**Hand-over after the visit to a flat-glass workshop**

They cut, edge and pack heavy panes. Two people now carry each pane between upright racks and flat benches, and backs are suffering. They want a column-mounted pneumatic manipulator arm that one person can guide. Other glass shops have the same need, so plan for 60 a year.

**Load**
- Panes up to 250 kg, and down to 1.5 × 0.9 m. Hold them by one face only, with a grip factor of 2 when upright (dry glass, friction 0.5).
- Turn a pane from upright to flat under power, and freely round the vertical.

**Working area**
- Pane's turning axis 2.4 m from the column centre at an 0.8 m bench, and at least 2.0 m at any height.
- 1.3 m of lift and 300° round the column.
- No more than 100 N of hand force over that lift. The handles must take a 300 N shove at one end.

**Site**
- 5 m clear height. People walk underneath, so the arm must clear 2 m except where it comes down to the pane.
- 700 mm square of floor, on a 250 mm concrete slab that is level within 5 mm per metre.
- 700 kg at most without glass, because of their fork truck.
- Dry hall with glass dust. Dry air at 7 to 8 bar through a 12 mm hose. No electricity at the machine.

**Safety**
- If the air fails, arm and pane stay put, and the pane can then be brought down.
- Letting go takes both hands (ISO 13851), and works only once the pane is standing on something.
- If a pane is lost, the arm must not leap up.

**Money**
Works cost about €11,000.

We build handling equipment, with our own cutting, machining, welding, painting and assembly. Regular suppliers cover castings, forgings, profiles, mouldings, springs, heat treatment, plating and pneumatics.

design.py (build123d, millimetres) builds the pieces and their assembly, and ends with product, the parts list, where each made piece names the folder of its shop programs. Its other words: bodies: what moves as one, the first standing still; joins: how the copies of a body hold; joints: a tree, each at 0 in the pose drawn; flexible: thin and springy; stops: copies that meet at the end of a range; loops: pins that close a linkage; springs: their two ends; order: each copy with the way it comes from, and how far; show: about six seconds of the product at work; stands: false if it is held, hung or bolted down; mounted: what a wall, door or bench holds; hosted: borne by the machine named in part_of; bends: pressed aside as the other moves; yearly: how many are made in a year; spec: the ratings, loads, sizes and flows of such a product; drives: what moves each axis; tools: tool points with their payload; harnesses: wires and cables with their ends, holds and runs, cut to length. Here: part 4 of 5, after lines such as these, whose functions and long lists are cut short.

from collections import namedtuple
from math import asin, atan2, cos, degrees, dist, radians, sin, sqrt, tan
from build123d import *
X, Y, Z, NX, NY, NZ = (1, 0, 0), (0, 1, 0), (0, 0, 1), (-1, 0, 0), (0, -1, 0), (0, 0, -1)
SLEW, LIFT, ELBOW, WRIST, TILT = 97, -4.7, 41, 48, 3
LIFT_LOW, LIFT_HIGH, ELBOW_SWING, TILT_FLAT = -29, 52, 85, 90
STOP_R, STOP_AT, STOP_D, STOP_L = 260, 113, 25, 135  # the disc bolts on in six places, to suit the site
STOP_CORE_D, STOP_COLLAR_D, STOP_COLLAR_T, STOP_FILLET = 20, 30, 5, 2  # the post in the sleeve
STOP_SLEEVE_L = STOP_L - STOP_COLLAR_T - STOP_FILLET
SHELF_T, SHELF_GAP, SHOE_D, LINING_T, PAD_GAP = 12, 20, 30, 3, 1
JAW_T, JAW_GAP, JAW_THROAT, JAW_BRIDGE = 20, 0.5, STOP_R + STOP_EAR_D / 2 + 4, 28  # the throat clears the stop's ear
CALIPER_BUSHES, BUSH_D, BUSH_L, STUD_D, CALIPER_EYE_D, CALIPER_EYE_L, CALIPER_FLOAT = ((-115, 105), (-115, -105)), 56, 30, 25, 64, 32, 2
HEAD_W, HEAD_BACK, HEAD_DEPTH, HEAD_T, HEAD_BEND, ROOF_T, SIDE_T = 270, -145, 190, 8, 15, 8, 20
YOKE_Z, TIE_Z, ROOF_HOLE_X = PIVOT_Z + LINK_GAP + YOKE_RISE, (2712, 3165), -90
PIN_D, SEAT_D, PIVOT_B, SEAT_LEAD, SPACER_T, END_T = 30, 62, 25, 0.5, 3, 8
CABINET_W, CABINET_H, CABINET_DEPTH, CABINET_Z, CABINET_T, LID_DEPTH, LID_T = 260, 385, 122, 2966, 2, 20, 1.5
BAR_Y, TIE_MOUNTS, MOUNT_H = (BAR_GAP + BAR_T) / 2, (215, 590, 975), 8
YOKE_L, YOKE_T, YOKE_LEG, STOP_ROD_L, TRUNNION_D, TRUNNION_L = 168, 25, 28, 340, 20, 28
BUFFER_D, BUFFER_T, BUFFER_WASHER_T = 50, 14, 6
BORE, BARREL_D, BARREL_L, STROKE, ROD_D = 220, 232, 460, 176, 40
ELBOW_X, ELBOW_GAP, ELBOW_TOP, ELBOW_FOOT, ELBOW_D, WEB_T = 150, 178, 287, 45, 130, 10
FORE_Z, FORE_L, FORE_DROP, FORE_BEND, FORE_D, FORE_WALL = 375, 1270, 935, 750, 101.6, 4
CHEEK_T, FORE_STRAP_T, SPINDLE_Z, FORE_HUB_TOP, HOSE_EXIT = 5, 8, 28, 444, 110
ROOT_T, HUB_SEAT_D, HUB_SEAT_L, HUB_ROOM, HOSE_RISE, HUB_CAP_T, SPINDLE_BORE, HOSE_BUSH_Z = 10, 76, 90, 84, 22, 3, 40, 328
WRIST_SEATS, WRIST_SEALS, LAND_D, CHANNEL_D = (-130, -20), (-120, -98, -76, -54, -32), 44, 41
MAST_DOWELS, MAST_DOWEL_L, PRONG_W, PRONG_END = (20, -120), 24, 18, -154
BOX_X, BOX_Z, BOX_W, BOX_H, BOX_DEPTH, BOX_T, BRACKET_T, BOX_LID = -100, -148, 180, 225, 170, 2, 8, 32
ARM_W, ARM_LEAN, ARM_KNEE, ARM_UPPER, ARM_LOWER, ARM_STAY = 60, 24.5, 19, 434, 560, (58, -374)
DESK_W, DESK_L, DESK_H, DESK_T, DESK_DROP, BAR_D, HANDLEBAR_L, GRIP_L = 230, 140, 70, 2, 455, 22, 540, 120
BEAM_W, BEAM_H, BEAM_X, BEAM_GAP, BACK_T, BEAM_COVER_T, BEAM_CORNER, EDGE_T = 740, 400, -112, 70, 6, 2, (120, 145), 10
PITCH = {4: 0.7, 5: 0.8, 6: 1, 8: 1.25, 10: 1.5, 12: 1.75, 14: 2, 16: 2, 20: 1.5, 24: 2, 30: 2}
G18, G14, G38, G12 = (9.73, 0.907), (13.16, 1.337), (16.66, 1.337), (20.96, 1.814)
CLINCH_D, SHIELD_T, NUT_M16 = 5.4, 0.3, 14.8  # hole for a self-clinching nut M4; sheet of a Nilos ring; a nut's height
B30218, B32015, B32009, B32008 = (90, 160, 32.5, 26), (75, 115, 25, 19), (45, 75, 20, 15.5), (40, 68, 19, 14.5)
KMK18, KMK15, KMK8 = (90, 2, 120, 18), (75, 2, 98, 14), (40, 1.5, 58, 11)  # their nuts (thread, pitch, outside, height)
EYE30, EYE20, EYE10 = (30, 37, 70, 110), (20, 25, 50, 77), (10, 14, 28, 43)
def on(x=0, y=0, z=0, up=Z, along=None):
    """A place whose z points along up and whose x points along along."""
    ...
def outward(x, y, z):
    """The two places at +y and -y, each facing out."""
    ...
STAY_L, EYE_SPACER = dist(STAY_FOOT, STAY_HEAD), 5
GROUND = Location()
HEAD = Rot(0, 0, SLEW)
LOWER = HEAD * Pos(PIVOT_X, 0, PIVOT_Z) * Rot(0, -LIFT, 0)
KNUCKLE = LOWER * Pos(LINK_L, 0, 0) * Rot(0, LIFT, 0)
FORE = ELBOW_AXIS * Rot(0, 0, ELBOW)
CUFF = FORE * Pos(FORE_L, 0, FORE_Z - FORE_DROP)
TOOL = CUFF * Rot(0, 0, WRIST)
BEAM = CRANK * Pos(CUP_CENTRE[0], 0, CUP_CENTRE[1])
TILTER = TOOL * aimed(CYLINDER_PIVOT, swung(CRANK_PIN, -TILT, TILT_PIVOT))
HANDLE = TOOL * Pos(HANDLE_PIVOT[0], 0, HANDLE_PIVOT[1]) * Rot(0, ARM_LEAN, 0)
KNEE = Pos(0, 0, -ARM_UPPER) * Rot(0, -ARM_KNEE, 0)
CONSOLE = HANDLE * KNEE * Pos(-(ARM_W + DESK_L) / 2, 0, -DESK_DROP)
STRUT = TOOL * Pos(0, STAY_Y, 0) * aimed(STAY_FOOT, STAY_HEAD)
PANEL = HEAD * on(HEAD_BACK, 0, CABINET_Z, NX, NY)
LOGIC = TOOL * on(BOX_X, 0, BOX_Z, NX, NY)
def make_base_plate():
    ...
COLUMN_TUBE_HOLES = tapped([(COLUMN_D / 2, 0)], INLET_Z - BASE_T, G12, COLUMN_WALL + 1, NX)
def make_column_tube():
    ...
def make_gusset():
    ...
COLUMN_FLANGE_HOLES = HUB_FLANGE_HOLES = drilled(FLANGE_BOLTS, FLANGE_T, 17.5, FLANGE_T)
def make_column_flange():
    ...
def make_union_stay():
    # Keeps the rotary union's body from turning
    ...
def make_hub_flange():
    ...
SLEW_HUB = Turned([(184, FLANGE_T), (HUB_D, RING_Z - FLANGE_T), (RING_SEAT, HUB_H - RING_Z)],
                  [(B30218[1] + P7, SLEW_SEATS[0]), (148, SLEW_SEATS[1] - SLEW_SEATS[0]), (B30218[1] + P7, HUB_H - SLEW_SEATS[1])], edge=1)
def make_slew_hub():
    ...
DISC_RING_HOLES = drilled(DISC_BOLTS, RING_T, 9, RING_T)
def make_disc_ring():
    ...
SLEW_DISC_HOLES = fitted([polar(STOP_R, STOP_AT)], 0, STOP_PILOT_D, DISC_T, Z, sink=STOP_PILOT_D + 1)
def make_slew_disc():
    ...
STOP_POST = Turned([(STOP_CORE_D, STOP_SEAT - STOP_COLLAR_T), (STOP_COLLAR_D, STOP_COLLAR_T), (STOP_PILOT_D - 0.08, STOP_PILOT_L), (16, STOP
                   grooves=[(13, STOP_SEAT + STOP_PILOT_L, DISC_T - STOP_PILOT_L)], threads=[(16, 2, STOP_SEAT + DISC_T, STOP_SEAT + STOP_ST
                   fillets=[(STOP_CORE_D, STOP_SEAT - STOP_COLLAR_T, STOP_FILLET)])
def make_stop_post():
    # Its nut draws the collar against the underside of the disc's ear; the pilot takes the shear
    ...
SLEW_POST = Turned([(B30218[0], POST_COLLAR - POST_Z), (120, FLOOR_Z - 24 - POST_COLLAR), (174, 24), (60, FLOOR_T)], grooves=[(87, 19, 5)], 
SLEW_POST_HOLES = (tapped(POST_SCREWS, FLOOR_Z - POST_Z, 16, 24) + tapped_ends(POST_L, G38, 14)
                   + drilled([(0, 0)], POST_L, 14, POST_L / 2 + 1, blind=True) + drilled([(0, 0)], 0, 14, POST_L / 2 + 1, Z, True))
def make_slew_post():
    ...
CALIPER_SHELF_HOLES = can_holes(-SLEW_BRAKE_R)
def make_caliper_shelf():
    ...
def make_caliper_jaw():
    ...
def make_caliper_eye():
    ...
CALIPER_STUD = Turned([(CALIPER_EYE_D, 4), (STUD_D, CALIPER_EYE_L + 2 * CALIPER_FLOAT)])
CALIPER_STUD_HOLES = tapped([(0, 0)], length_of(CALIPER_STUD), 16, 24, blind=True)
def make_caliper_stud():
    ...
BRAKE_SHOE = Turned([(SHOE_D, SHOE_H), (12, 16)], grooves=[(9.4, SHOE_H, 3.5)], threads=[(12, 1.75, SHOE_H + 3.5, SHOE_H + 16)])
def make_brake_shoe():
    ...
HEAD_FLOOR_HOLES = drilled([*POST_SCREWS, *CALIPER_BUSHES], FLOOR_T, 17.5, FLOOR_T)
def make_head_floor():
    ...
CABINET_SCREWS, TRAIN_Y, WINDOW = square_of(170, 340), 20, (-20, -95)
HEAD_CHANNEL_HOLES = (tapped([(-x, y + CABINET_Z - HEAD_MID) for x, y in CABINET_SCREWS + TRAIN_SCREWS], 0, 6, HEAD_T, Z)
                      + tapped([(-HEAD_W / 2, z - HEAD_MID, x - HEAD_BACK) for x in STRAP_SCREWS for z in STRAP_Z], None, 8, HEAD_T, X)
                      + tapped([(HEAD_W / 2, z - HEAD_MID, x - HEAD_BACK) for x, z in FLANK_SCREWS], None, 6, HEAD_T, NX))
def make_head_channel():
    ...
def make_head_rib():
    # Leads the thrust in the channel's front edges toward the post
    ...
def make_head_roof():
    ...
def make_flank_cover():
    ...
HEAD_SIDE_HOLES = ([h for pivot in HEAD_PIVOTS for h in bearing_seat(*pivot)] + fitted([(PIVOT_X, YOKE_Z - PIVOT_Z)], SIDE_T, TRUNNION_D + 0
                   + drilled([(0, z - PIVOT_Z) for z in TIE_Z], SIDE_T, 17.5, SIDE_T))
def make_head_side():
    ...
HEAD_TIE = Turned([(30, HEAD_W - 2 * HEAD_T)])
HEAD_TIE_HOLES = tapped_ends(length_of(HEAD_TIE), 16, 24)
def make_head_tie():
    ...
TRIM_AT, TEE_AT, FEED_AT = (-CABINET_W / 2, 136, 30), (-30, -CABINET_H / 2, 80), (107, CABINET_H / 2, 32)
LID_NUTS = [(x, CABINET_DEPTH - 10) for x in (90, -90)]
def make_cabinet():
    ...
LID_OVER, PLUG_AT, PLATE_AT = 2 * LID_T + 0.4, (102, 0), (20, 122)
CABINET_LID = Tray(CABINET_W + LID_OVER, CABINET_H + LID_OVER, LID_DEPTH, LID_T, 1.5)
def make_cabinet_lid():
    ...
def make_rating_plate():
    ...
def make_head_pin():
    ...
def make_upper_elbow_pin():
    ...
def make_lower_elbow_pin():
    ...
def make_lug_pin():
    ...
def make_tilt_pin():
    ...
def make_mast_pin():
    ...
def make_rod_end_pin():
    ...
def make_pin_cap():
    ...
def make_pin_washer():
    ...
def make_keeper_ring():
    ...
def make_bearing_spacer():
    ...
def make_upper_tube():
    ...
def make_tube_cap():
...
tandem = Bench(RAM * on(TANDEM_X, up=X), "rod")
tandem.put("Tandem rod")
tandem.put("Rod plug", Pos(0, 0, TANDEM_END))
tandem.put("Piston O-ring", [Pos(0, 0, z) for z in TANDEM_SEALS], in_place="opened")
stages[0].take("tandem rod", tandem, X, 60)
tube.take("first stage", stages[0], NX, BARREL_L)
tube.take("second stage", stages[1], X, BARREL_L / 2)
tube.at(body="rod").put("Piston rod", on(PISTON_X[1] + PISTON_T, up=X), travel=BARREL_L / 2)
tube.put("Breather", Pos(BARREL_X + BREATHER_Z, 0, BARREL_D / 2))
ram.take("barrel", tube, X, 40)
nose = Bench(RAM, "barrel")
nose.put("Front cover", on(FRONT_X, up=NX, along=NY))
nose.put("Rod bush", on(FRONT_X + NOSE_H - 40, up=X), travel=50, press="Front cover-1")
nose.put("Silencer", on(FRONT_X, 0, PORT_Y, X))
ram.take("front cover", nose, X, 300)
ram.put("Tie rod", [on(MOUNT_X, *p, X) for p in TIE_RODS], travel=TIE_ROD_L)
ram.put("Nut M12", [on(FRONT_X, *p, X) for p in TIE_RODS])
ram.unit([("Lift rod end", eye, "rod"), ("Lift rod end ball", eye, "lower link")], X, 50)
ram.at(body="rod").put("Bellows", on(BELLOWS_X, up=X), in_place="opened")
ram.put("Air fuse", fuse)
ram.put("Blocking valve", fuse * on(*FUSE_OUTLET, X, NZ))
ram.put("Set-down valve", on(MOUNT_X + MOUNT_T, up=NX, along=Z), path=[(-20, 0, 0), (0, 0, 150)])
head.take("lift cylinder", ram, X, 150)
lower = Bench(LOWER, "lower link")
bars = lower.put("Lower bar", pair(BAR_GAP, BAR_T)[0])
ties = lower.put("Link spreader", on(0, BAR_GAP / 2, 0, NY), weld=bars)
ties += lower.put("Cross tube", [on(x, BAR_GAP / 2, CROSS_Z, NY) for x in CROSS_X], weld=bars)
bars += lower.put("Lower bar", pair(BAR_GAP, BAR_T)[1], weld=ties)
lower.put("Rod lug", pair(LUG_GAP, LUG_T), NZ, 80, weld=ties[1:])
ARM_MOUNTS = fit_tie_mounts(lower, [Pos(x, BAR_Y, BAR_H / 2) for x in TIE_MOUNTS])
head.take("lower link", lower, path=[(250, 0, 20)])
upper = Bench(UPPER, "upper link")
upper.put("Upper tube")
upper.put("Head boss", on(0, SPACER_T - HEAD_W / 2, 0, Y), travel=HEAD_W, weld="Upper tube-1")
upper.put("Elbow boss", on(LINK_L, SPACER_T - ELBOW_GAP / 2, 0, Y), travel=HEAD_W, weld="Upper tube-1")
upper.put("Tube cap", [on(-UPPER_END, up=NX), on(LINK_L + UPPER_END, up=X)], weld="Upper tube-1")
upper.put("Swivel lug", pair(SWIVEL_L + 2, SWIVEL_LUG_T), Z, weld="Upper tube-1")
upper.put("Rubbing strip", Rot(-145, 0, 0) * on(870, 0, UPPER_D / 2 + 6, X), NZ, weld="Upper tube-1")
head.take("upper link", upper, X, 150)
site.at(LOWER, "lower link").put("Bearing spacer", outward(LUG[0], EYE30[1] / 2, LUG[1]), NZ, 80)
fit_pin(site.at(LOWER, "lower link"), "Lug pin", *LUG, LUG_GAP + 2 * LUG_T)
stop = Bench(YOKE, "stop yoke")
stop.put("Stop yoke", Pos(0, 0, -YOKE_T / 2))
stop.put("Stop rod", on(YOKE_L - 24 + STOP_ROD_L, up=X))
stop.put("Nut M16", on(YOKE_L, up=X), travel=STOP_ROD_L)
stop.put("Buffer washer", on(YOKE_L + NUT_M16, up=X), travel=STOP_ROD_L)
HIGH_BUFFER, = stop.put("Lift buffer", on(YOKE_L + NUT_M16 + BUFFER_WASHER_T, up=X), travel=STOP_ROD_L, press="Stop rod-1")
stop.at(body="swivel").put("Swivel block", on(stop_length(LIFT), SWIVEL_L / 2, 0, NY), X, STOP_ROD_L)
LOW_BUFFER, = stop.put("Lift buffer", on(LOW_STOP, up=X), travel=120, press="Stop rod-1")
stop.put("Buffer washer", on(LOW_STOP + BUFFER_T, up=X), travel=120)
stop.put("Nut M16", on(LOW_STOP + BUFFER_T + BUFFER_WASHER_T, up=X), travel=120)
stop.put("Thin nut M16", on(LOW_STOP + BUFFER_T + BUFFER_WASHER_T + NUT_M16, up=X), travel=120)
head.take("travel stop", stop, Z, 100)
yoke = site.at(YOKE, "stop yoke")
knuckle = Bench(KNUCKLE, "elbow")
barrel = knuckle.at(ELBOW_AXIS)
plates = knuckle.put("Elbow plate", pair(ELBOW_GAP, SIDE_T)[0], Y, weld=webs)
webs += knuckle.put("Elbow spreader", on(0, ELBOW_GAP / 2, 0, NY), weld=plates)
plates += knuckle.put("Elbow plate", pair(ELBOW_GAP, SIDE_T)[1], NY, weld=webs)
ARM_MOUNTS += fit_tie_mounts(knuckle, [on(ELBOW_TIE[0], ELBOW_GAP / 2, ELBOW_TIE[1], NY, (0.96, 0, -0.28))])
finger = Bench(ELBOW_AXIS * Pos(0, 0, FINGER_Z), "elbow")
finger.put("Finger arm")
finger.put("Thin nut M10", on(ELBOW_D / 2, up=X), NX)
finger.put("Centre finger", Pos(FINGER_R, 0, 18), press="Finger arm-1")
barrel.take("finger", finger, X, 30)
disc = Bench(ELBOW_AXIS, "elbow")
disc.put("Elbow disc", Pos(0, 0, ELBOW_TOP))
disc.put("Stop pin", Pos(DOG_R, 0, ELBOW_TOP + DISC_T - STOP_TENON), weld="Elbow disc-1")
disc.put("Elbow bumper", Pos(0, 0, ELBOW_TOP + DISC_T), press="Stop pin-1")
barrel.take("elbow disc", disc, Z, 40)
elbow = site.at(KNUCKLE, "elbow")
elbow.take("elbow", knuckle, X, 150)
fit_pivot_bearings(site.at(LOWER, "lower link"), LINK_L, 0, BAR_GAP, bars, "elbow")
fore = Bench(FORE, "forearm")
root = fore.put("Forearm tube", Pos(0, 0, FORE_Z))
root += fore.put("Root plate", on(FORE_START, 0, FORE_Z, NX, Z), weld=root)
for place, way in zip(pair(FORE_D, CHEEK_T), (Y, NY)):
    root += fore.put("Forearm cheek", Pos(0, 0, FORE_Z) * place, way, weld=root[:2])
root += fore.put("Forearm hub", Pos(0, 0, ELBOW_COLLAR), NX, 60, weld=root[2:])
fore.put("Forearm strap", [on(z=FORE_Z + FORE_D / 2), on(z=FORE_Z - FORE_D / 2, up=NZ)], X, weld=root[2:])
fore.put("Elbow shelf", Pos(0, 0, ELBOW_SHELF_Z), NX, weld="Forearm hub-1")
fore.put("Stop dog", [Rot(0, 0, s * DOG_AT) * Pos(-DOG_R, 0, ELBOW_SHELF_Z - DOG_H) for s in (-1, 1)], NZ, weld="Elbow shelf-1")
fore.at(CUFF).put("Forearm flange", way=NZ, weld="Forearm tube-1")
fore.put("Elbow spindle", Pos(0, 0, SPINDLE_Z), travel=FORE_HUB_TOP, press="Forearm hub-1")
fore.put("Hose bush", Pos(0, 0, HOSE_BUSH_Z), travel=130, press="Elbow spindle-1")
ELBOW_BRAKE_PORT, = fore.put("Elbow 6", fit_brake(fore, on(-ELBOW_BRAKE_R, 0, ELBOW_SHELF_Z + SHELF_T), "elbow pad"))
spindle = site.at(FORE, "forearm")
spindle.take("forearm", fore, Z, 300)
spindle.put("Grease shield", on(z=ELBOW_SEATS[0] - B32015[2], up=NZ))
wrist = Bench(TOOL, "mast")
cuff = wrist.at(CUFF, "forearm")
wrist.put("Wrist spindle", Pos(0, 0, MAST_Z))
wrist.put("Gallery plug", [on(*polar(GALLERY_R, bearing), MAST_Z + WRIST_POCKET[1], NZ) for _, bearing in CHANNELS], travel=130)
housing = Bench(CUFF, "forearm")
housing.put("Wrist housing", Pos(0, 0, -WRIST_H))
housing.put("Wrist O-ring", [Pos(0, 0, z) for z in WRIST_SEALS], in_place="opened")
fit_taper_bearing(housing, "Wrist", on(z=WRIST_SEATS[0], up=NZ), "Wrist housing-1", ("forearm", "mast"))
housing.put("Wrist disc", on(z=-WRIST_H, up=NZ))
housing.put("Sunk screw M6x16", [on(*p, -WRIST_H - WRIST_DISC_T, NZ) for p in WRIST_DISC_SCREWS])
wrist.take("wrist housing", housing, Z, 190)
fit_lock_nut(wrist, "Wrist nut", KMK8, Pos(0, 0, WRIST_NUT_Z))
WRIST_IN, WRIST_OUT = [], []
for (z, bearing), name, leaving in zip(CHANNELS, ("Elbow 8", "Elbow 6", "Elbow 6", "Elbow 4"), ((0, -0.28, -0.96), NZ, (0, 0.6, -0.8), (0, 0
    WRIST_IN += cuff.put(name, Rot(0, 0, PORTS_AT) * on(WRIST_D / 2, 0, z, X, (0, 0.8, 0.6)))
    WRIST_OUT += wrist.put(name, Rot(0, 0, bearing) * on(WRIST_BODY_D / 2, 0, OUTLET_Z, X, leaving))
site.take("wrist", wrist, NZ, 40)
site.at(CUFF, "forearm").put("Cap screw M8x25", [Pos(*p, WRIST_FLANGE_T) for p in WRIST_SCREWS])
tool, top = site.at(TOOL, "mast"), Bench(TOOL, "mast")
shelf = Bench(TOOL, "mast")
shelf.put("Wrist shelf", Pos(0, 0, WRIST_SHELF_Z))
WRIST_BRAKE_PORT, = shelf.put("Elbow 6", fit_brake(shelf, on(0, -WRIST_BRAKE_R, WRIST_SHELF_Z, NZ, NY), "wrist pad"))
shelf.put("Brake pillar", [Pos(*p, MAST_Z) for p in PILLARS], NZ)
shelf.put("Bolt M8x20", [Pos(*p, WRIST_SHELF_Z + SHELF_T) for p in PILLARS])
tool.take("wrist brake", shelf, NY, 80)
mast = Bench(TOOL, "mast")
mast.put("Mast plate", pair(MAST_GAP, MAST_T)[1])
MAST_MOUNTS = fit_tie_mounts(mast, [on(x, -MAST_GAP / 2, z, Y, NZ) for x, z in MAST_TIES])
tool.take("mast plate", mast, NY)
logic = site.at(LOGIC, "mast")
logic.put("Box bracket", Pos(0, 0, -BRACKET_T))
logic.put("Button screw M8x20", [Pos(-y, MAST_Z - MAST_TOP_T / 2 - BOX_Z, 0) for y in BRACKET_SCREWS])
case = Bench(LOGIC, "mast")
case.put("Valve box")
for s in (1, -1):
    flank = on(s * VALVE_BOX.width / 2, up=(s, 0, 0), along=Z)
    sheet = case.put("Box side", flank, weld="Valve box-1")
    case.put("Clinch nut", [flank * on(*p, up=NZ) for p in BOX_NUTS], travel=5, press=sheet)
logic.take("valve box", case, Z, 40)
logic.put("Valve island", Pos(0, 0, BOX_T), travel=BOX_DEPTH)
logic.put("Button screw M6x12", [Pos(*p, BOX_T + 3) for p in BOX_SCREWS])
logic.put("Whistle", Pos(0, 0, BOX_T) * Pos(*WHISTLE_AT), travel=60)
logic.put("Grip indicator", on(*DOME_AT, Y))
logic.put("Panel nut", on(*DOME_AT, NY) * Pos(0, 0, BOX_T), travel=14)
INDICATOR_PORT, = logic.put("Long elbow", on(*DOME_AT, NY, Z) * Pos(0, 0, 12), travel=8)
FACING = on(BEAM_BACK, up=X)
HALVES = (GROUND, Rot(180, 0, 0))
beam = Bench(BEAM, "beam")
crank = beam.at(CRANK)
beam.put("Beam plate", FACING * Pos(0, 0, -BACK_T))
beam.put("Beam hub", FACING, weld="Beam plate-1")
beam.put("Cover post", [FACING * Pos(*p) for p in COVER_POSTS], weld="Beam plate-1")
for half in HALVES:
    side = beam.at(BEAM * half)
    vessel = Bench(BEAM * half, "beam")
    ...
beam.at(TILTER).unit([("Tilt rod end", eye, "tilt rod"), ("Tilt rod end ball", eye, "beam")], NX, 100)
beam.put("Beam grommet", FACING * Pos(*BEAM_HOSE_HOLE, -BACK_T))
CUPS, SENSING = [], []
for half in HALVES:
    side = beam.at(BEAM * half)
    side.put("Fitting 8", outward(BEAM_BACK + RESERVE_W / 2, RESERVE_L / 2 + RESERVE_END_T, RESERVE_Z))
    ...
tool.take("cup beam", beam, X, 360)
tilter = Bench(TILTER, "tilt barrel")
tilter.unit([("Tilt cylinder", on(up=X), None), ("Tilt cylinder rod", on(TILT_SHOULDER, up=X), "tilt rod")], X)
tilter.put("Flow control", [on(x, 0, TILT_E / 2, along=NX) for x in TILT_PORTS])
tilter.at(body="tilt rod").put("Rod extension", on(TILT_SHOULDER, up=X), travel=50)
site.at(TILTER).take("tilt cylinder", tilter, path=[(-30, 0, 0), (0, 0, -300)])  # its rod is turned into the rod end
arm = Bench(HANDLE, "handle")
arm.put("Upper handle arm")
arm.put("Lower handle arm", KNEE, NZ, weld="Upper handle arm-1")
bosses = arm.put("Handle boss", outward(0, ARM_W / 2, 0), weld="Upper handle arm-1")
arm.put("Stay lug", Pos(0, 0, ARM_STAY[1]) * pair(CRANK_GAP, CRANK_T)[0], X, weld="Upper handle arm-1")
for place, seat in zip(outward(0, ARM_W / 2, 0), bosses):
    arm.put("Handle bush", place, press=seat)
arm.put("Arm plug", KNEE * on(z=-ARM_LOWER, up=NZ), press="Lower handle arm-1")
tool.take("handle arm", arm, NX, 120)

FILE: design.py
stay = Bench(STRUT, "stay")
stay.put("Handle stay", on(EYE10[3] - 16, up=X))
stay.unit([("Stay rod end", on(up=Y, along=NX), None), ("Stay rod end ball", on(up=Y), "beam")], NX)
stay.unit([("Stay rod end", on(STAY_L, up=Y), None), ("Stay rod end ball", on(STAY_L, up=Y), "handle")], X)
site.at(STRUT).take("stay", stay, Y, 12)
for x, body in ((0, "beam"), (STAY_L, "handle")):
    site.at(STRUT, body).put("Stay collar", on(x, -EYE10[1] / 2, 0, NY), X if x else NX, 25)
    site.at(STRUT, body).put("Bolt M10x30", on(x, EYE10[1] / 2, 0, Y))

DESK = CONSOLE * on(up=NZ)
desk = Bench(DESK, "handle")
desk.put("Control desk")
desk.put("Desk plate", on(DESK_L / 2 - DESK_T, up=NX, along=Z), Z, DESK_H, weld="Control desk-1")
desk.put("Handlebar", on(HANDLEBAR_AT[0], -HANDLEBAR_L / 2, HANDLEBAR_AT[1], Y), travel=HANDLEBAR_L, weld="Control desk-1")
desk.put("Grip", outward(HANDLEBAR_AT[0], HANDLEBAR_L / 2 + 4 - GRIP_L, HANDLEBAR_AT[1]), travel=GRIP_L, press="Handlebar-1")
controls = site.at(DESK, "handle")
controls.take("desk", desk, NX, 40)
controls.put("Desk sleeve", [on(DESK_L / 2 + 2, 0, z, X) for z in DESK_BOLTS], travel=ARM_W)
controls.put("Bolt M8x80", [on(DESK_L / 2 + 2 + DESK_SLEEVE_L, 0, z, X) for z in DESK_BOLTS], travel=84)
controls.put("Desk manifold", on(DESK_L / 2 - DESK_T - DESK_PLATE_T, 0, DESK_BOLTS[1], NX, NY), travel=15)
controls.put("Nut M8", [on(DESK_L / 2 - DESK_T - DESK_PLATE_T - t, 0, z, NX) for z, t in zip(DESK_BOLTS, (0, 3))], travel=15)
for s in (1, -1):
    wall = on(BUTTON_AT[0], s * DESK_W / 2, BUTTON_AT[1], (0, s, 0), Z)
    controls.put("Release button", wall * Pos(0, 0, -DESK_T), path=[(0, -26 * s, 0), (0, 0, DESK_H)])
    controls.put("Button collar", wall, travel=22)
for name, points in CONTROLS.items():
    if name == "Vacuum gauge":
        controls.put(name, [on(*p, 0, NZ) for p in points])
        controls.put("Panel nut", [on(*p, DESK_T) for p in points], travel=26)
    else:
        controls.put(name, [on(*p, DESK_T, NZ) for p in points], Z, 80)
        controls.put("Panel nut", [on(*p, 0, NZ) for p in points], travel=70)
controls.put("Star knob", on(*CONTROLS["Trim regulator"][0], -12, NZ), press="Trim regulator-1")

# Lids, after the hoses
site.at(HANDLE, "handle").put("Knee pad", on(-ARM_W / 2, 0, THREADING_Z, NX), press="Upper handle arm-1")
spindle.put("Hub cap", Pos(0, 0, FORE_HUB_TOP))
spindle.put("Button screw M4x8", [Pos(*p, FORE_HUB_TOP + HUB_CAP_T) for p in HUB_CAP_SCREWS])
cover = site.at(BEAM * FACING * Pos(0, 0, BEAM_GAP), "beam")
sheet = Bench(cover.frame, "beam")
sheet.put("Beam cover")
sheet.put("Clinch nut", [on(*p, up=NZ) for p in COVER_NUTS], travel=5, press="Beam cover-1")
sheet.put("Button screw M4x8", [Pos(*p, BEAM_COVER_T) for p in COVER_NUTS])
cover.take("beam cover", sheet)
cover.put("Button screw M6x10", [Pos(*p, BEAM_COVER_T) for p in COVER_POSTS])
cover.put("Pin cap", Pos(0, 0, BEAM_COVER_T))
cover.put("Sunk screw M10x25", Pos(0, 0, BEAM_COVER_T + END_T))
logic.put("Box cover", on(z=BOX_DEPTH + 3, up=NZ, along=NX), Z)
logic.put("Button screw M4x8", [on(s * BOX_COVER.width / 2, y, z, (s, 0, 0)) for s in (1, -1) for z, y in BOX_NUTS])
panel.put("Cabinet lid", on(z=CABINET_DEPTH + 3, up=NZ, along=NX), Z, 80)
panel.put("Button screw M4x8", [on(x, s * CABINET_LID.height / 2, z, (0, s, 0)) for s in (1, -1) for x, z in LID_NUTS])
panel.put("Rating plate", Pos(*PLATE_AT, CABINET_DEPTH + 3), glue="Cabinet lid-1")
panel.put("Lid plug", Pos(*PLUG_AT, CABINET_DEPTH + 3), snap="Cabinet lid-1")


# ---------------------------------------------------------------- Air
# The only supply is dry air at 0.7 to 0.8 MPa, of which valves and regulators take 0.08; 250 kg float at 0.60, the empty tool at 0.30.
#   Mains, 12 mm: inlet, rotary union, slew post, non-return valve, 8 l tank, filter regulator, branch block, lift relay.
#   Lift, 16 mm: the relay copies the higher of its two pilot pressures into the cylinder, through blocking valve and air fuse.
#     The throttle in its exhaust lets the arm sink at 0.3 m/s at most, whatever the pilots do. The fuse sits in the cylinder's
#     port and shuts at 0.45 m/s, so a burst lift hose leaves the arm standing. Its bleed screw empties the cylinder for service.
#   Empty pilot, 6 mm: branch block, empty regulator, relay. Loaded pilot, 4 and 6 mm: trim regulator, valve island, wrist, relay.
#     The island feeds it through an orifice, and only with vacuum: a pane that is lost takes the loaded pressure with it.
#   Tool supply, 8 mm: branch block, lower link, elbow spindle, forearm, wrist, valve island.
#   Run line, 6 and 4 mm: island, wrist brake; and through wrist and brake tee to slew brake, elbow brake, set-down valve, blocking valve.
#     Its pressure lifts the three spring brakes and holds the blocking valve open; without it all four axes stand. It is vented by
#     the park lever, by a break in itself or the tool supply, by the supply guard under 0.65 MPa (so also while the mains come back),
#     and by the pilot guard if the loaded pilot is switched on and has no pressure. Both guards, and weak vacuum, sound the whistle.
#   Set-down signal, 4 mm: the set-down valve feels the cylinder itself, and passes the run line back through the wrist to the island
#     only within 0.015 MPa of the empty pressure. A hanging pane keeps the cylinder above that, sinking or blocked.
#   Tilt, 8 mm: the tilt lever pilots either end of a 5/3 valve with a vented centre. The flow control in each of the cylinder's ports
#     has a check valve that holds the pane, and opens only while the other line is fed (4 mm).
#   Vacuum: two circuits, each with an air-saving ejector, a reserve, a sensing line, a gauge and two diagonal cups. Either button grips.
#     Both, held, vent the loaded pilot, and the pane sinks until it stands; they override the guards, so the tank's air brings it
#     down after a mains failure. Only both buttons and the set-down signal together stop the ejectors and blow the cups off.

ISLAND, HOSE_BORE = "Valve island-1", {4: 2.5, 6: 4, 8: 5, 12: 8, 16: 11}


def port(copy, name="tube"):
    place, found = place_of(copy), PORTS[copy.rpartition("-")[0]][name]
    return {"on": copy, "by": "fitting", "at": point(place, *found.at), "out": heading(place, found.out)}


def hold(frame, at, along, **holder):
    """A tie, a clip or, without a holder, a loose breakout."""
    return {**holder, "at": point(frame, *at), "along": heading(frame, along)}


def tied(mount, across):
    return hold(place_of(mount), (0, 0, MOUNT_H + across / 2), X, tie=mount)


def way(frame, *points):
    return [point(frame, *p) for p in points]


def hose(start, end, d, colour="black"):
    return {"kind": f"{colour} PU hose {d}x{HOSE_BORE[d]}", "d": d, "from": start, "to": end}


def line(name, after, d, start, end, length, points=(), colour="black"):
    """One hose between two fittings."""
    return {"name": name, "after": after, "ends": {"a": start, "b": end}, "runs": [["a", length, *points, "b"]], "cables": [hose("a", "b", d, colour)]}


PIPED = "Star knob-2"
ARM_HOSES = {
    "name": "Arm hoses", "after": PIPED,
    "ends": {"supply": port("Branch block-1", "arm"), "pilot": port("Lift relay-1", "loaded"), "brake": port("Brake tee-1", "in"), "branch": port("Brake tee-1", "out"),
             "lock": port("Brake tee-1", "lock"), "run": port("Set-down valve-1", "in"), "landed": port("Set-down valve-1", "out"),
             "elbow": port(ELBOW_BRAKE_PORT), **{f"wrist{k}": port(copy) for k, copy in enumerate(WRIST_IN)}},
    "holds": {"window": hold(PANEL, (-10, WINDOW[1], 5), NZ),
              **{name: tied(mount, across) for name, mount, across in zip(("bar1", "bar2", "bar3", "knuckle"), ARM_MOUNTS, (25, 25, 25, 17))},
              "hub": hold(FORE, (0, 0, HOSE_BUSH_Z + 7), Z, by="Hose bush-1"),
              "exit": hold(CUFF, (12, 92, 40), NZ)},
    "runs": [["supply", 95, "window"], ["pilot", 125, "window"], ["brake", 115, "window"], ["branch", 120, "window"], ["lock", 110, "window"],
             ["window", 380, *way(HEAD, (-70, 0, 2845), (60, 8, 2785)), "run"], ["window", 380, *way(HEAD, (-70, -12, 2850), (60, -8, 2785)), "landed"],
             {"via": ["window", 528, *way(HEAD, (-70, 15, 2870), (10, 55, 2895), (90, 98, 2918), (190, 118, 2915)), "bar1", 376, "bar2", 386, "bar3"], "cover": "conduit 20"},
             {"via": ["bar3", 315, *way(LOWER, (1090, 78, 60)), "knuckle"], "cover": "braid"},
             ["knuckle", 524, *way(KNUCKLE, (62, 58, 10), (108, 22, -20), (147, 0, 15), (ELBOW_X, 0, 150)), "hub"],
             {"via": ["hub", 245, *way(FORE, (-15, 0, 392), (-50, 0, BRAKE_HOSE_Z), (-105, 45, 412)), "elbow"], "cover": "braid"},
             {"via": ["hub", 1995, *way(FORE * Pos(0, 0, FORE_Z), (45, 0, HOSE_RISE), (520, 0, 0), (810, 0, -57), (1050, 0, -220), (1210, -10, -460)),
                      *way(CUFF, (0, -20, 200), (0, 5, 135), (0, FORE_D / 2, HOSE_EXIT), (6, 82, 85)), "exit"], "cover": "braid"},
             *[["exit", length, *way(CUFF, (24 - 4 * k, 86, -5 - 12 * k)), f"wrist{k}"] for k, length in enumerate((107, 130, 150, 175))]],
    "cables": [hose("supply", "wrist0", 8), hose("pilot", "wrist1", 6), hose("brake", "wrist2", 6), hose("branch", "elbow", 6), hose("lock", "run", 4), hose("landed", "wrist3", 4)],
}
BEAM_HOSES = {
    "name": "Beam hoses", "after": PIPED,
    "ends": {**{name: port(ISLAND, name) for name in ("blow0", "blow1", "sense0", "sense1")},
             "ejector0": port("Ejector-1"), "ejector1": port("Ejector-2"), "reserve0": port(SENSING[0]), "reserve1": port(SENSING[1])},
    "holds": {"box": hold(TOOL, (-165, -10, -265), NZ),
              **{f"mast{k}": tied(mount, 14) for k, mount in enumerate(MAST_MOUNTS, 1)},
              "beam": hold(BEAM * FACING, (*BEAM_HOSE_HOLE, -BACK_T / 2), Z, by="Beam grommet-1")},
    "runs": [["blow0", 91, "box"], ["blow1", 88, "box"], ["sense0", 95, "box"], ["sense1", 90, "box"],
             {"via": ["box", 325, *way(TOOL, (-135, -35, -330), (-70, -48, -350), (5, -50, -385)), "mast1", 192, "mast2", 252, "mast3", 505,
                      *way(TOOL, (0, -48, -1020), (25, -48, -1150), (65, -50, -1235)), "beam"], "cover": "spiral"},
             ["beam", 78, "ejector0"], ["beam", 265, *way(BEAM, (-107, -36, 10), (-107, -10, -45), (-112, 30, -72)), "ejector1"],
             ["beam", 200, *way(BEAM, (-112, -18, 68)), "reserve0"], ["beam", 200, *way(BEAM, (-114, -66, 5), (-117, -74, -55)), "reserve1"]],
    "cables": [hose(f"{a}{k}", f"{b}{k}", d) for a, b, d in (("blow", "ejector", 6), ("sense", "reserve", 4)) for k in (0, 1)],
}
TILT_PILOTS = {
    "name": "Tilt pilots", "after": PIPED,
    "ends": {f"{name}{k}": port(f"Flow control-{k}", name) for name in ("tap", "pilot") for k in (1, 2)},
    "holds": {f"band{k}": hold(TILTER, (x, 54, 54), X, by="tape", on="Tilt cylinder-1") for k, x in enumerate((TILT_PORTS[0] + 110, TILT_PORTS[1] - 110), 1)},
    "runs": [["tap1", 135, "band1"], ["pilot1", 140, "band1"], ["band1", 171, "band2"], ["band2", 135, "tap2"], ["band2", 140, "pilot2"]],
    "cables": [hose("tap1", "pilot2", 4), hose("tap2", "pilot1", 4)],
}
DESK_VALVES = {"left": "Release button-1", "right": "Release button-2", "up": "Tilt lever-1", "park": "Park lever-1", "trim": "Trim regulator-1",
               "gauge0": "Vacuum gauge-1", "gauge1": "Vacuum gauge-2"}
DESK_HOSES = {
    "name": "Desk hoses", "after": PIPED,
    "ends": {**{name: port(ISLAND, name) for name in DESK_LINES}, "desk feed": port("Desk manifold-1", 3), "desk down": port("Tilt lever-1", "back"),
             **{f"desk {name}": port(copy, "out") for name, copy in DESK_VALVES.items()}},
    "holds": {"box": hold(TOOL, (-208, 0, -277), NZ),
              "top": hold(HANDLE, (10 - ARM_W / 2, 0, ARM_TIE_Z), NZ, tie="Upper handle arm-1"),
              "foot": hold(HANDLE * KNEE, (0, 0, 4 - ARM_LOWER), NZ, by="Arm plug-1"),
              "desk": hold(DESK, (12, 0, 140), NZ)},
    "runs": [*[[name, length, "box"] for name, length in zip(DESK_LINES, (115, 109, 104, 101, 100, 101, 104, 109, 115))],
             {"via": ["box", 195, "top", 1004, *way(HANDLE, (-8, 2, -150), (6, 8, -ARM_UPPER)), *way(DESK, (100, -16, 25)), "foot",
                      175, *way(DESK, (98, 0, 145), (58, 0, 182)), "desk"], "cover": "spiral"},
             *[["desk", length, f"desk {name}"] for name, length in zip(DESK_LINES, (80, 140, 135, 110, 115, 110, 90, 125, 125))]],
    "cables": [hose(name, f"desk {name}", 4) for name in DESK_LINES],
}
FAR_SIDE = BEAM * HALVES[1]
TO_LOWER_CUP, TO_UPPER_CUP = ((-108, 368, -20), (-58, 465, -22), (-52, 530, -85)), ((-98, 368, 75), (-56, 465, 45), (-52, 530, 95))
HARNESSES = [
    line("Supply hose", PIPED, 12, port("Inlet fitting-1"), {"by": "open", "at": [1340, 280, 12], "out": [-0.9, -0.2, 0.3]}, 2575,
         way(GROUND, (280, 0, 2020), (372, 20, 1890), (487, 60, 1540), (604, 100, 1165), (724, 140, 780), (865, 180, 440), (1050, 220, 195)), "white"),
    line("Column hose", "Inlet fitting-1", 12, port("Inlet fitting-1", "inside"), port("Rotary union-1"), 400, way(GROUND, (20, 0, 2040), (-60, 0, 2035), (-85, 0, 2095), (-25, 0, 2145))),
    line("Riser", PIPED, 12, port("Fitting 12-1"), port("Tank valve-1", "in"), 1040,
         way(HEAD, (-12, -25, 2630), (-70, -75, 2740), (-95, -70, 2950), (ROOF_HOLE_X, 0, 3180), (ROOF_HOLE_X, 0, 3260), (-112, -35, 3330), (-170, -125, 3322))),
    line("Tank hose", PIPED, 12, port("Tank valve-1", "out"), port("Filter regulator-1", "in"), 300, way(PANEL, (FEED_AT[0] + 15, 245, FEED_AT[2] + 7), FEED_AT)),
    line("Empty supply", PIPED, 6, port("Branch block-1", "trim"), port("Empty regulator-1", "in"), 134),
    line("Empty pilot", PIPED, 6, port("Empty regulator-1", "out"), port("Lift relay-1", "empty"), 119),
    line("Lift hose", PIPED, 16, port("Lift relay-1", "out"), port("Blocking valve-1"), 615,
         way(HEAD, (-180, 45, 2870), (-135, 55, 2840), (-90, 70, 2770), (-85, 80, 2670), (-20, 65, 2600), (80, 20, 2595))),
    line("Blocking pilot", "Set-down valve-1", 4, port("Set-down valve-1", "onward"), port("Blocking valve-1", "pilot"), 80),
    line("Slew brake hose", PIPED, 6, port("Brake tee-1", "slew"), port(SLEW_BRAKE_PORT), 210),
    ARM_HOSES,
    line("Tool supply", PIPED, 8, port(WRIST_OUT[0]), port(ISLAND, "supply"), 255, way(TOOL, (-64, 18, -245), (-88, 42, -280), (-125, 56, -272))),
    line("Tool pilot", PIPED, 6, port(WRIST_OUT[1]), port(ISLAND, "pilot"), 290, way(TOOL, (-42, 46, -258), (-95, 56, -287), (-148, 60, -268))),
    line("Tool brake line", PIPED, 6, port(WRIST_OUT[2]), port(ISLAND, "brake"), 345, way(TOOL, (-25, 68, -255), (-100, 70, -287), (-168, 62, -272))),
    line("Tool signal line", PIPED, 4, port(WRIST_OUT[3]), port(ISLAND, "landed"), 435, way(TOOL, (45, 45, -235), (-10, 80, -268), (-110, 80, -288), (-184, 66, -274))),
    line("Wrist brake hose", PIPED, 6, port(WRIST_BRAKE_PORT), port(ISLAND, "wrist"), 220, way(TOOL, (-72, -72, -264), (-112, -64, -282), (-145, -60, -255))),
    line("Indicator hose", PIPED, 4, port(ISLAND, "dome"), port(INDICATOR_PORT), 140, way(LOGIC, (60, 65, 132), (28, 86, 145))),
    line("Tilt up hose", PIPED, 8, port(ISLAND, "raise"), port("Flow control-1"), 310, way(TOOL, (-138, 12, -295), (-100, 10, -340), (-50, 4, -370))),
    line("Tilt down hose", PIPED, 8, port(ISLAND, "lower"), port("Flow control-2"), 720, way(TOOL, (-138, -12, -295), (-100, -16, -340), (-35, -26, -390), (-25, -20, -600))),
    TILT_PILOTS,
    BEAM_HOSES,
    line("Cup hose 1", PIPED, 8, port("Fitting 8-4"), port(CUPS[0]["port"]), 580, way(BEAM, (-102, 290, -80), (-94, 305, 30), *TO_UPPER_CUP)),
    line("Cup hose 2", PIPED, 8, port("Fitting 8-1"), port(CUPS[1]["port"]), 540, way(BEAM, (-124, 285, 85), (-124, 310, 10), *TO_LOWER_CUP)),
    line("Cup hose 3", PIPED, 8, port("Fitting 8-3"), port(CUPS[2]["port"]), 450, way(FAR_SIDE, *TO_UPPER_CUP)),
    line("Cup hose 4", PIPED, 8, port("Fitting 8-2"), port(CUPS[3]["port"]), 495, way(FAR_SIDE, (-114, 298, -70), *TO_LOWER_CUP)),
    DESK_HOSES,
    *[line(f"Feed to {DESK_VALVES[name]}", PIPED, 4, port("Desk manifold-1", outlet), port(DESK_VALVES[name], "in"), length)
      for name, outlet, length in (("left", 0, 130), ("up", 1, 120), ("trim", 2, 120), ("park", 4, 120), ("right", 5, 130))],
]


# ---------------------------------------------------------------- Product

S235, S355, DC01, C45, CRMO, FREE = "mild steel S235", "structural steel S355", "steel DC01", "steel C45", "alloy steel 42CrMo4", "free-cutting steel 11SMnPb30"
# 42CrMo4 is bought quenched and tempered, 750 MPa yield
# Laser-cut edges within reach are broken by 0.5 mm before the finish; the break is not drawn
AL6061, AL6063, AL5052, BRASS, BRONZE = "aluminium 6061-T6", "aluminium 6063-T6", "aluminium 5052-H32", "brass C360", "phosphor bronze"
STAINLESS, SPRING, CR6, BOLT, NBR, PU = "stainless steel 303", "spring steel", "bearing steel 100Cr6", "bolt steel 23MnB4", "rubber NBR", "TPU"
PINK, VIOLET, LIGHT_GREY, GREY, BLACK = "#e0609f paint", "#9468bd paint", "#d2d2d4 paint", "#9a9c9e paint", "#26262a paint"

ZINC, YELLOW_ZINC, NICKEL, STEEL, GROUND_STEEL, DARK_STEEL = "zinc steel", "yellow zinc steel", "nickel", "steel", "ground steel", "#6e6a62 paint"
ALU, RUBBER = "anodised aluminium", "black rubber"


def male(size, start, end, outside=True):
    d, pitch = size if isinstance(size, tuple) else (size, PITCH[size])
    start, end = (list(p) if isinstance(p, tuple) else [0, 0, p] for p in (start, end))
    return {"male": outside, "d": d, "pitch": pitch, "from": start, "to": end}


def female(size, start, end):
    return male(size, start, end, False)


def made(folder, material, finish, holes=(), turned=None, ends=()):
    threads = [*ends] + [female((h.d, h.pitch), tuple(h.at), tuple(Vector(h.at) + Vector(h.along) * h.depth)) for h in holes if h.kind == "tapped"]
    threads += [male((d, pitch), start, end) for d, pitch, start, end in (turned.threads if turned else ())]
    return {"folder": folder, "material": material, "finish": finish, **({"threads": threads} if threads else {})}


def bought(name, material, finish, grams, *threads):
    return {"bought": name, "material": material, "finish": finish, "grams": grams, **({"threads": list(threads)} if threads else {})}


def joint(name, kind, base, moves, frame, axis, limits=None, **more):
    return {"name": name, "type": kind, "on": base, "moves": moves, "at": point(frame), "axis": heading(frame, axis), **({"range": limits} if limits else {}), **more}


def loop(first, second, frame):
    return {"between": [first, second], "at": point(frame), "axis": heading(frame, Y)}


def copies(name, piece):
    return [place * piece for place in PLACES[name]]


if __name__ == "__main__":
    assembly = Compound(children=[
        *copies("Base plate", make_base_plate()),  # Base plate
        *copies("Column tube", make_column_tube()),  # Column tube
        *copies("Gusset", make_gusset()),  # Gusset
        *copies("Column flange", make_column_flange()),  # Column flange
        *copies("Union stay", make_union_stay()),  # Union stay
        *copies("Hub flange", make_hub_flange()),  # Hub flange
        *copies("Slew hub", make_slew_hub()),  # Slew hub
        *copies("Disc ring", make_disc_ring()),  # Disc ring
        *copies("Slew disc", make_slew_disc()),  # Slew disc
        *copies("Stop post", make_stop_post()),  # Stop post
        *copies("Slew post", make_slew_post()),  # Slew post
        *copies("Caliper shelf", make_caliper_shelf()),  # Caliper shelf
        *copies("Caliper jaw", make_caliper_jaw()),  # Caliper jaw
        *copies("Caliper eye", make_caliper_eye()),  # Caliper eye
        *copies("Caliper stud", make_caliper_stud()),  # Caliper stud
        *copies("Brake shoe", make_brake_shoe()),  # Brake shoe
        *copies("Head floor", make_head_floor()),  # Head floor
        *copies("Head channel", make_head_channel()),  # Head channel
        *copies("Head rib", make_head_rib()),  # Head rib
        *copies("Head roof", make_head_roof()),  # Head roof
        *copies("Flank cover", make_flank_cover()),  # Flank cover
        *copies("Head side", make_head_side()),  # Head side
        *copies("Head tie", make_head_tie()),  # Head tie
        *copies("Cabinet", make_cabinet()),  # Cabinet
        *copies("Cabinet lid", make_cabinet_lid()),  # Cabinet lid
        *copies("Rating plate", make_rating_plate()),  # Rating plate
        *copies("Head pin", make_head_pin()),  # Head pin
        *copies("Upper elbow pin", make_upper_elbow_pin()),  # Upper elbow pin
        *copies("Lower elbow pin", make_lower_elbow_pin()),  # Lower elbow pin
        *copies("Lug pin", make_lug_pin()),  # Lug pin
        *copies("Tilt pin", make_tilt_pin()),  # Tilt pin
        *copies("Mast pin", make_mast_pin()),  # Mast pin
        *copies("Rod end pin", make_rod_end_pin()),  # Rod end pin
        *copies("Pin cap", make_pin_cap()),  # Pin cap
        *copies("Pin washer", make_pin_washer()),  # Pin washer
        *copies("Keeper ring", make_keeper_ring()),  # Keeper ring
        *copies("Bearing spacer", make_bearing_spacer()),  # Bearing spacer
        *copies("Upper tube", make_upper_tube()),  # Upper tube
        *copies("Tube cap", make_tube_cap()),  # Tube cap
        *copies("Head boss", make_head_boss()),  # Head boss
        *copies("Elbow boss", make_elbow_boss()),  # Elbow boss
        *copies("Swivel lug", make_swivel_lug()),  # Swivel lug
        *copies("Rubbing strip", make_rubbing_strip()),  # Rubbing strip
        *copies("Lower bar", make_lower_bar()),  # Lower bar
        *copies("Link spreader", make_link_spreader()),  # Link spreader
        *copies("Cross tube", make_cross_tube()),  # Cross tube
        *copies("Rod lug", make_rod_lug()),  # Rod lug
        *copies("Stop yoke", make_stop_yoke()),  # Stop yoke
        *copies("Yoke pin", make_yoke_pin()),  # Yoke pin
        *copies("Swivel block", make_swivel_block()),  # Swivel block
        *copies("Buffer washer", make_buffer_washer()),  # Buffer washer
        *copies("Cylinder mount", make_cylinder_mount()),  # Cylinder mount
        *copies("Cylinder boss", make_cylinder_boss()),  # Cylinder boss
        *copies("Cylinder ear", make_cylinder_ear()),  # Cylinder ear
        *copies("Rear cover", make_rear_cover()),  # Rear cover
        *copies("Front cover", make_front_cover()),  # Front cover
        *copies("Lift barrel", make_lift_barrel()),  # Lift barrel
        *copies("Bulkhead", make_bulkhead()),  # Bulkhead
        *copies("Piston", make_piston()),  # Piston
        *copies("Tandem rod", make_tandem_rod()),  # Tandem rod
        *copies("Piston rod", make_piston_rod()),  # Piston rod
        *copies("Tie rod", make_tie_rod()),  # Tie rod
        *copies("Elbow plate", make_elbow_plate()),  # Elbow plate
        *copies("Elbow spreader", make_elbow_spreader()),  # Elbow spreader
        *copies("Elbow web", make_elbow_web()),  # Elbow web
        *copies("Elbow rib", make_elbow_rib()),  # Elbow rib
        *copies("Elbow housing", make_elbow_housing()),  # Elbow housing
        *copies("Elbow disc", make_elbow_disc()),  # Elbow disc
        *copies("Stop pin", make_stop_pin()),  # Stop pin
        *copies("Elbow bumper", make_elbow_bumper()),  # Elbow bumper
        *copies("Finger arm", make_finger_arm()),  # Finger arm
        *copies("Forearm hub", make_forearm_hub()),  # Forearm hub
        *copies("Elbow spindle", make_elbow_spindle()),  # Elbow spindle
        *copies("Hub cap", make_hub_cap()),  # Hub cap
        *copies("Forearm tube", make_forearm_tube()),  # Forearm tube
        *copies("Root plate", make_root_plate()),  # Root plate
        *copies("Forearm cheek", make_forearm_cheek()),  # Forearm cheek
        *copies("Forearm strap", make_forearm_strap()),  # Forearm strap
        *copies("Elbow shelf", make_elbow_shelf()),  # Elbow shelf
        *copies("Stop dog", make_stop_dog()),  # Stop dog
        *copies("Forearm flange", make_forearm_flange()),  # Forearm flange
        *copies("Wrist housing", make_wrist_housing()),  # Wrist housing
        *copies("Wrist spindle", make_wrist_spindle()),  # Wrist spindle
        *copies("Wrist disc", make_wrist_disc()),  # Wrist disc
        *copies("Wrist shelf", make_wrist_shelf()),  # Wrist shelf
        *copies("Brake pillar", make_brake_pillar()),  # Brake pillar
        *copies("Mast plate", make_mast_plate()),  # Mast plate
        *copies("Mast top", make_mast_top()),  # Mast top
        *copies("Mast spacer", make_mast_spacer()),  # Mast spacer
        *copies("Mast grille", make_mast_grille()),  # Mast grille
        *copies("Box bracket", make_box_bracket()),  # Box bracket
        *copies("Valve box", make_valve_box()),  # Valve box
        *copies("Box side", make_box_side()),  # Box side
        *copies("Box cover", make_box_cover()),  # Box cover
        *copies("Hinge sleeve", make_hinge_sleeve()),  # Hinge sleeve
        *copies("Rod extension", make_rod_extension()),  # Rod extension
        *copies("Eye collar", make_eye_collar()),  # Eye collar
        *copies("Stay collar", make_stay_collar()),  # Stay collar
        *copies("Crank plate", make_crank_plate()),  # Crank plate
        *copies("Crank tube", make_crank_tube()),  # Crank tube
        *copies("Tilt bush", make_tilt_bush()),  # Tilt bush
        *copies("Beam plate", make_beam_plate()),  # Beam plate
        *copies("Beam rib", make_beam_rib()),  # Beam rib
        *copies("Rib cap", make_rib_cap()),  # Rib cap
        *copies("Beam cover", make_beam_cover()),  # Beam cover
        *copies("Beam edge", make_beam_edge()),  # Beam edge
        *copies("Beam hub", make_beam_hub()),  # Beam hub
        *copies("Cover post", make_cover_post()),  # Cover post
        *copies("Port pad", make_port_pad()),  # Port pad
        *copies("Vacuum reserve", make_vacuum_reserve()),  # Vacuum reserve
        *copies("Reserve end", make_reserve_end()),  # Reserve end
        *copies("End cover", make_end_cover()),  # End cover
        *copies("Rail sleeve", make_rail_sleeve()),  # Rail sleeve
        *copies("Cup rail", make_cup_rail()),  # Cup rail
        *copies("Rail end", make_rail_end()),  # Rail end
        *copies("Cup carrier", make_cup_carrier()),  # Cup carrier
        *copies("Carrier cap", make_carrier_cap()),  # Carrier cap
        *copies("Stem block", make_stem_block()),  # Stem block
        *copies("Cup stem", make_cup_stem()),  # Cup stem
        *copies("Stem spring", make_stem_spring()),  # Stem spring
        *copies("Upper handle arm", make_upper_handle_arm()),  # Upper handle arm
        *copies("Desk sleeve", make_desk_sleeve()),  # Desk sleeve
        *copies("Lower handle arm", make_lower_handle_arm()),  # Lower handle arm
        *copies("Handle boss", make_handle_boss()),  # Handle boss
        *copies("Stay lug", make_stay_lug()),  # Stay lug
        *copies("Control desk", make_control_desk()),  # Control desk
        *copies("Desk plate", make_desk_plate()),  # Desk plate
        *copies("Handlebar", make_handlebar()),  # Handlebar
        *copies("Handle stay", make_handle_stay()),  # Handle stay
        *copies("Anchor", make_stud(16, 80)),  # Anchor
        *copies("Stop rod", make_stud(16, STOP_ROD_L)),  # Stop rod
        *copies("Gallery plug", make_stud(12, 9, key=6)),  # Gallery plug
        *copies("Rod plug", make_stud(14, 12, key=6)),  # Rod plug
        *copies("Nut M8", make_nut(8, 6.8)),  # Nut M8
        *copies("Nut M12", make_nut(12, 10.8)),  # Nut M12
        *copies("Nut M16", make_nut(16, NUT_M16)),  # Nut M16
        *copies("Thin nut M10", make_nut(10, 5)),  # Thin nut M10
        *copies("Thin nut M16", make_nut(16, 8)),  # Thin nut M16
        *copies("Piston nut", make_nut(24, 12)),  # Piston nut
        *copies("Nyloc nut M12", make_nyloc_nut_m12()),  # Nyloc nut M12
        *copies("Washer M12", make_ring(13, 24, 2.5)),  # Washer M12
        *copies("Large washer", make_ring(17, 40, 6)),  # Large washer
        *copies("Keeper screw", make_button_screw(6, 20)),  # Keeper screw
        *copies("Trunnion", make_dowel(TRUNNION_D, TRUNNION_L, 10)),  # Trunnion
        *copies("Guide dowel", make_dowel(10, 14)),  # Guide dowel
        *copies("Mast dowel", make_dowel(10, MAST_DOWEL_L)),  # Mast dowel
        *copies("Clinch nut", make_clinch_nut()),  # Clinch nut
        *copies("Slew nut", make_lock_nut(KMK18)),  # Slew nut
        *copies("Elbow nut", make_lock_nut(KMK15)),  # Elbow nut
        *copies("Wrist nut", make_lock_nut(KMK8)),  # Wrist nut
        *copies("Locking set screw", make_stud(6, 8, key=3)),  # Locking set screw
        *copies("Slot nut", make_slot_nut()),  # Slot nut
        *copies("Slew bearing cup", make_taper_cup(B30218)),  # Slew bearing cup
        *copies("Slew bearing cone", make_taper_cone(B30218)),  # Slew bearing cone
        *copies("Elbow bearing cup", make_taper_cup(B32015)),  # Elbow bearing cup
        *copies("Elbow bearing cone", make_taper_cone(B32015)),  # Elbow bearing cone
        *copies("Wrist bearing cup", make_taper_cup(B32009)),  # Wrist bearing cup
        *copies("Wrist bearing cone", make_taper_cone(B32009)),  # Wrist bearing cone
        *copies("Upper wrist bearing cup", make_taper_cup(B32008)),  # Upper wrist bearing cup
        *copies("Upper wrist bearing cone", make_taper_cone(B32008)),  # Upper wrist bearing cone
        *copies("Pivot bearing outer ring", make_ring(41.1, SEAT_D, PIVOT_B)),  # Pivot bearing outer ring
        *copies("Pivot bearing inner ring", make_ring(PIN_D, 41, PIVOT_B)),  # Pivot bearing inner ring
        *copies("Slew seal", make_shaft_seal(120, 160, 12)),  # Slew seal
        *copies("Elbow seal", make_shaft_seal(90, 115, 9)),  # Elbow seal
        *copies("Grease shield", make_grease_shield()),  # Grease shield
        *copies("Lift rod end", make_rod_end(EYE30)),  # Lift rod end
        *copies("Lift rod end ball", make_rod_end_ball(EYE30)),  # Lift rod end ball
        *copies("Tilt rod end", make_rod_end(EYE20)),  # Tilt rod end
        *copies("Tilt rod end ball", make_rod_end_ball(EYE20)),  # Tilt rod end ball
        *copies("Stay rod end", make_rod_end(EYE10)),  # Stay rod end
        *copies("Stay rod end ball", make_rod_end_ball(EYE10)),  # Stay rod end ball
        *copies("Rod bush", make_ring(ROD_D + 0.04, ROD_D + 4, 40)),  # Rod bush
        *copies("Handle bush", make_ring(20.06, 23, 30)),  # Handle bush
        *copies("Barrel O-ring", make_o_ring(BORE - 5.5, 3)),  # Barrel O-ring
        *copies("Piston O-ring", make_o_ring(20.5, 2)),  # Piston O-ring
        *copies("Wrist O-ring", make_o_ring(LAND_D - 0.5, 3)),  # Wrist O-ring
        *copies("Bulkhead circlip", make_bulkhead_circlip()),  # Bulkhead circlip
        *copies("Piston seal", make_piston_seal()),  # Piston seal
        *copies("Rod seal", make_rod_seal()),  # Rod seal
        *copies("Guide band", make_ring(BORE - 4, BORE - 0.1, 9.7)),  # Guide band
        *copies("Bellows", make_bellows()),  # Bellows
        *copies("Column reducer", make_column_reducer()),  # Column reducer
        *copies("Air tank", make_air_tank()),  # Air tank
        *copies("Stop sleeve", make_ring(STOP_CORE_D - 0.5, STOP_D, STOP_SLEEVE_L)),  # Stop sleeve
        *copies("Caliper bush", make_ring(STUD_D - 0.4, BUSH_D + 0.4, BUSH_L)),  # Caliper bush
        *copies("Lift buffer", make_ring(15.5, BUFFER_D, BUFFER_T)),  # Lift buffer
        *copies("Centre finger", make_centre_finger()),  # Centre finger
        *copies("Grip", make_grip()),  # Grip
        *copies("Brake lining", make_ring(0, SHOE_D, LINING_T)),  # Brake lining
        *copies("Tie mount", make_tie_mount()),  # Tie mount
        *copies("Roof grommet", make_grommet(20, 13, ROOF_T)),  # Roof grommet
        *copies("Cabinet grommet", make_grommet(20, 13, CABINET_T)),  # Cabinet grommet
        *copies("Beam grommet", make_grommet(32, 14, BACK_T)),  # Beam grommet
        *copies("Arm plug", make_arm_plug()),  # Arm plug
        *copies("Hose bush", make_hose_bush()),  # Hose bush
        *copies("Rail plug", make_rail_plug()),  # Rail plug
        *copies("Knee pad", make_knee_pad()),  # Knee pad
        *copies("Lid plug", make_hole_plug(LID_T)),  # Lid plug
        *copies("Port plug", make_hole_plug(CABINET_T)),  # Port plug
        *copies("Clamping lever", make_clamping_lever()),  # Clamping lever
        *copies("Star knob", make_star_knob()),  # Star knob
        *copies("Cup lip", make_cup_lip()),  # Cup lip
        *copies("Cup plate", make_cup_plate()),  # Cup plate

        *copies("Brake cylinder", make_brake_cylinder()),  # Brake cylinder
        *copies("Brake cylinder rod", make_brake_cylinder_rod()),  # Brake cylinder rod
        *copies("Tilt cylinder", make_tilt_cylinder()),  # Tilt cylinder
        *copies("Tilt cylinder rod", make_tilt_cylinder_rod()),  # Tilt cylinder rod
        *copies("Inlet fitting", make_fitting(G12, PORTS["Inlet fitting"])),  # Inlet fitting
        *copies("Fitting 12", make_fitting(G38, PORTS["Fitting 12"])),  # Fitting 12
        *copies("Fitting 8", make_fitting(G14, PORTS["Fitting 8"])),  # Fitting 8
        *copies("Quick exhaust", make_quick_exhaust()),  # Quick exhaust
        *copies("Cup elbow", make_fitting(G14, PORTS["Cup elbow"])),  # Cup elbow
        *copies("Elbow 8", make_fitting(G18, PORTS["Elbow 8"])),  # Elbow 8
        *copies("Elbow 6", make_fitting(G18, PORTS["Elbow 6"])),  # Elbow 6
        *copies("Elbow 4", make_fitting(G18, PORTS["Elbow 4"])),  # Elbow 4
        *copies("Long elbow", make_fitting(G18, PORTS["Long elbow"])),  # Long elbow
        *copies("Flow control", make_flow_control()),  # Flow control
        *copies("Silencer", make_silencer()),  # Silencer
        *copies("Breather", make_breather()),  # Breather
        *copies("Rotary union", make_rotary_union()),  # Rotary union
        *copies("Rotary union rotor", make_rotary_union_rotor()),  # Rotary union rotor
        *copies("Tank valve", make_tank_valve()),  # Tank valve
        *copies("Drain cock", make_drain_cock()),  # Drain cock
        *copies("Air fuse", make_air_fuse()),  # Air fuse
        *copies("Blocking valve", make_blocking_valve()),  # Blocking valve
        *copies("Set-down valve", make_set_down_valve()),  # Set-down valve
        *copies("Filter regulator", make_filter_regulator()),  # Filter regulator
        *copies("Branch block", make_branch_block()),  # Branch block
        *copies("Lift relay", make_lift_relay()),  # Lift relay
        *copies("Exhaust throttle", make_exhaust_throttle()),  # Exhaust throttle
        *copies("Empty regulator", make_regulator(PORTS["Empty regulator"])),  # Empty regulator
        *copies("Trim regulator", make_regulator(PORTS["Trim regulator"])),  # Trim regulator
        *copies("Brake tee", make_brake_tee()),  # Brake tee
        *copies("Release button", make_release_button()),  # Release button
        *copies("Button collar", make_button_collar()),  # Button collar
        *copies("Tilt lever", make_lever_valve(PORTS["Tilt lever"])),  # Tilt lever
        *copies("Park lever", make_lever_valve(PORTS["Park lever"])),  # Park lever
        *copies("Vacuum gauge", make_vacuum_gauge()),  # Vacuum gauge
        *copies("Grip indicator", make_grip_indicator()),  # Grip indicator
        *copies("Panel nut", make_nut(22, 4, 27)),  # Panel nut
        *copies("Whistle", make_whistle()),  # Whistle
        *copies("Valve island", make_valve_island()),  # Valve island
        *copies("Desk manifold", make_desk_manifold()),  # Desk manifold
        *copies("Ejector", make_ejector()),  # Ejector
        *copies("Bolt M8x16", make_bolt(8, 16)),  # Bolt M8x16
        *copies("Bolt M8x20", make_bolt(8, 20)),  # Bolt M8x20
        *copies("Bolt M8x35", make_bolt(8, 35)),  # Bolt M8x35
        *copies("Bolt M8x80", make_bolt(8, 80)),  # Bolt M8x80
        *copies("Bolt M10x30", make_bolt(10, 30)),  # Bolt M10x30
        *copies("Bolt M10x35", make_bolt(10, 35)),  # Bolt M10x35
        *copies("Bolt M10x100", make_bolt(10, 100)),  # Bolt M10x100
        *copies("Bolt M16x55", make_bolt(16, 55)),  # Bolt M16x55
        *copies("Bolt M16x60", make_bolt(16, 60)),  # Bolt M16x60
        *copies("Button screw M4x8", make_button_screw(4, 8)),  # Button screw M4x8
        *copies("Button screw M4x6", make_button_screw(4, 6)),  # Button screw M4x6
        *copies("Button screw M6x8", make_button_screw(6, 8)),  # Button screw M6x8
        *copies("Button screw M6x10", make_button_screw(6, 10)),  # Button screw M6x10
        *copies("Button screw M6x12", make_button_screw(6, 12)),  # Button screw M6x12
        *copies("Button screw M8x16", make_button_screw(8, 16)),  # Button screw M8x16
        *copies("Button screw M8x20", make_button_screw(8, 20)),  # Button screw M8x20
        *copies("Button screw M10x25", make_button_screw(10, 25)),  # Button screw M10x25
        *copies("Button screw M12x25", make_button_screw(12, 25)),  # Button screw M12x25
        *copies("Cap screw M6x70", make_cap_screw(6, 70)),  # Cap screw M6x70
        *copies("Cap screw M8x20", make_cap_screw(8, 20)),  # Cap screw M8x20
        *copies("Cap screw M8x25", make_cap_screw(8, 25)),  # Cap screw M8x25
        *copies("Cap screw M8x35", make_cap_screw(8, 35)),  # Cap screw M8x35
        *copies("Cap screw M8x65", make_cap_screw(8, 65)),  # Cap screw M8x65
        *copies("Cap screw M16x45", make_cap_screw(16, 45)),  # Cap screw M16x45
        *copies("Sunk screw M6x16", make_sunk_screw(6, 16)),  # Sunk screw M6x16
        *copies("Sunk screw M8x16", make_sunk_screw(8, 16)),  # Sunk screw M8x16
        *copies("Sunk screw M10x25", make_sunk_screw(10, 25)),  # Sunk screw M10x25
    ])

PANEL_NECK = male(M22, 0, 12)
STOP_HALF = degrees(asin((JAW_T + STOP_D) / 2 / STOP_R))
SLEW_RANGE = [STOP_AT - 180 - SLEW + STOP_HALF, STOP_AT + 180 - SLEW - STOP_HALF]
LIFT_RANGE = [LIFT_LOW - LIFT, LIFT_HIGH - LIFT]
ELBOW_RANGE = [-ELBOW_SWING - ELBOW, ELBOW_SWING - ELBOW]
BRAKES = (("slew", "head"), ("elbow", "forearm"), ("wrist", "mast"))

product = {
    "name": "Column-mounted pneumatic glass manipulator, 250 kg",
    "yearly": 60,
    "pieces": {
        "Base plate": made("base_plate", S355, VIOLET),
        "Column tube": made("column_tube", S355, VIOLET, COLUMN_TUBE_HOLES),
        "Gusset": made("gusset", S355, VIOLET),
        "Column flange": made("column_flange", S355, VIOLET, COLUMN_FLANGE_HOLES),
        "Union stay": made("union_stay", S235, VIOLET),
        "Hub flange": made("hub_flange", S355, PINK, HUB_FLANGE_HOLES),
        "Slew hub": made("slew_hub", S355, PINK, turned=SLEW_HUB),
        "Disc ring": made("disc_ring", S355, PINK, DISC_RING_HOLES),
        "Slew disc": made("slew_disc", S355, ZINC, SLEW_DISC_HOLES),
        "Stop post": made("stop_post", CRMO, ZINC, turned=STOP_POST),
        "Slew post": made("slew_post", CRMO, STEEL, SLEW_POST_HOLES, turned=SLEW_POST),
        "Caliper shelf": made("caliper_shelf", S355, YELLOW_ZINC, CALIPER_SHELF_HOLES),
        "Caliper jaw": made("caliper_jaw", S355, YELLOW_ZINC),
        "Caliper eye": made("caliper_eye", S355, YELLOW_ZINC),
        "Caliper stud": made("caliper_stud", C45, ZINC, CALIPER_STUD_HOLES, turned=CALIPER_STUD),
        "Brake shoe": made("brake_shoe", BRASS, "brass", turned=BRAKE_SHOE),
        "Head floor": made("head_floor", S355, PINK, HEAD_FLOOR_HOLES),
        "Head channel": made("head_channel", S355, PINK, HEAD_CHANNEL_HOLES),
        "Head rib": made("head_rib", S355, PINK),
        "Head roof": made("head_roof", S235, PINK),
        "Flank cover": made("flank_cover", DC01, PINK),
        "Head side": made("head_side", S355, PINK, HEAD_SIDE_HOLES),
        "Head tie": made("head_tie", FREE, ZINC, HEAD_TIE_HOLES, turned=HEAD_TIE),
        "Cabinet": made("cabinet", DC01, PINK),
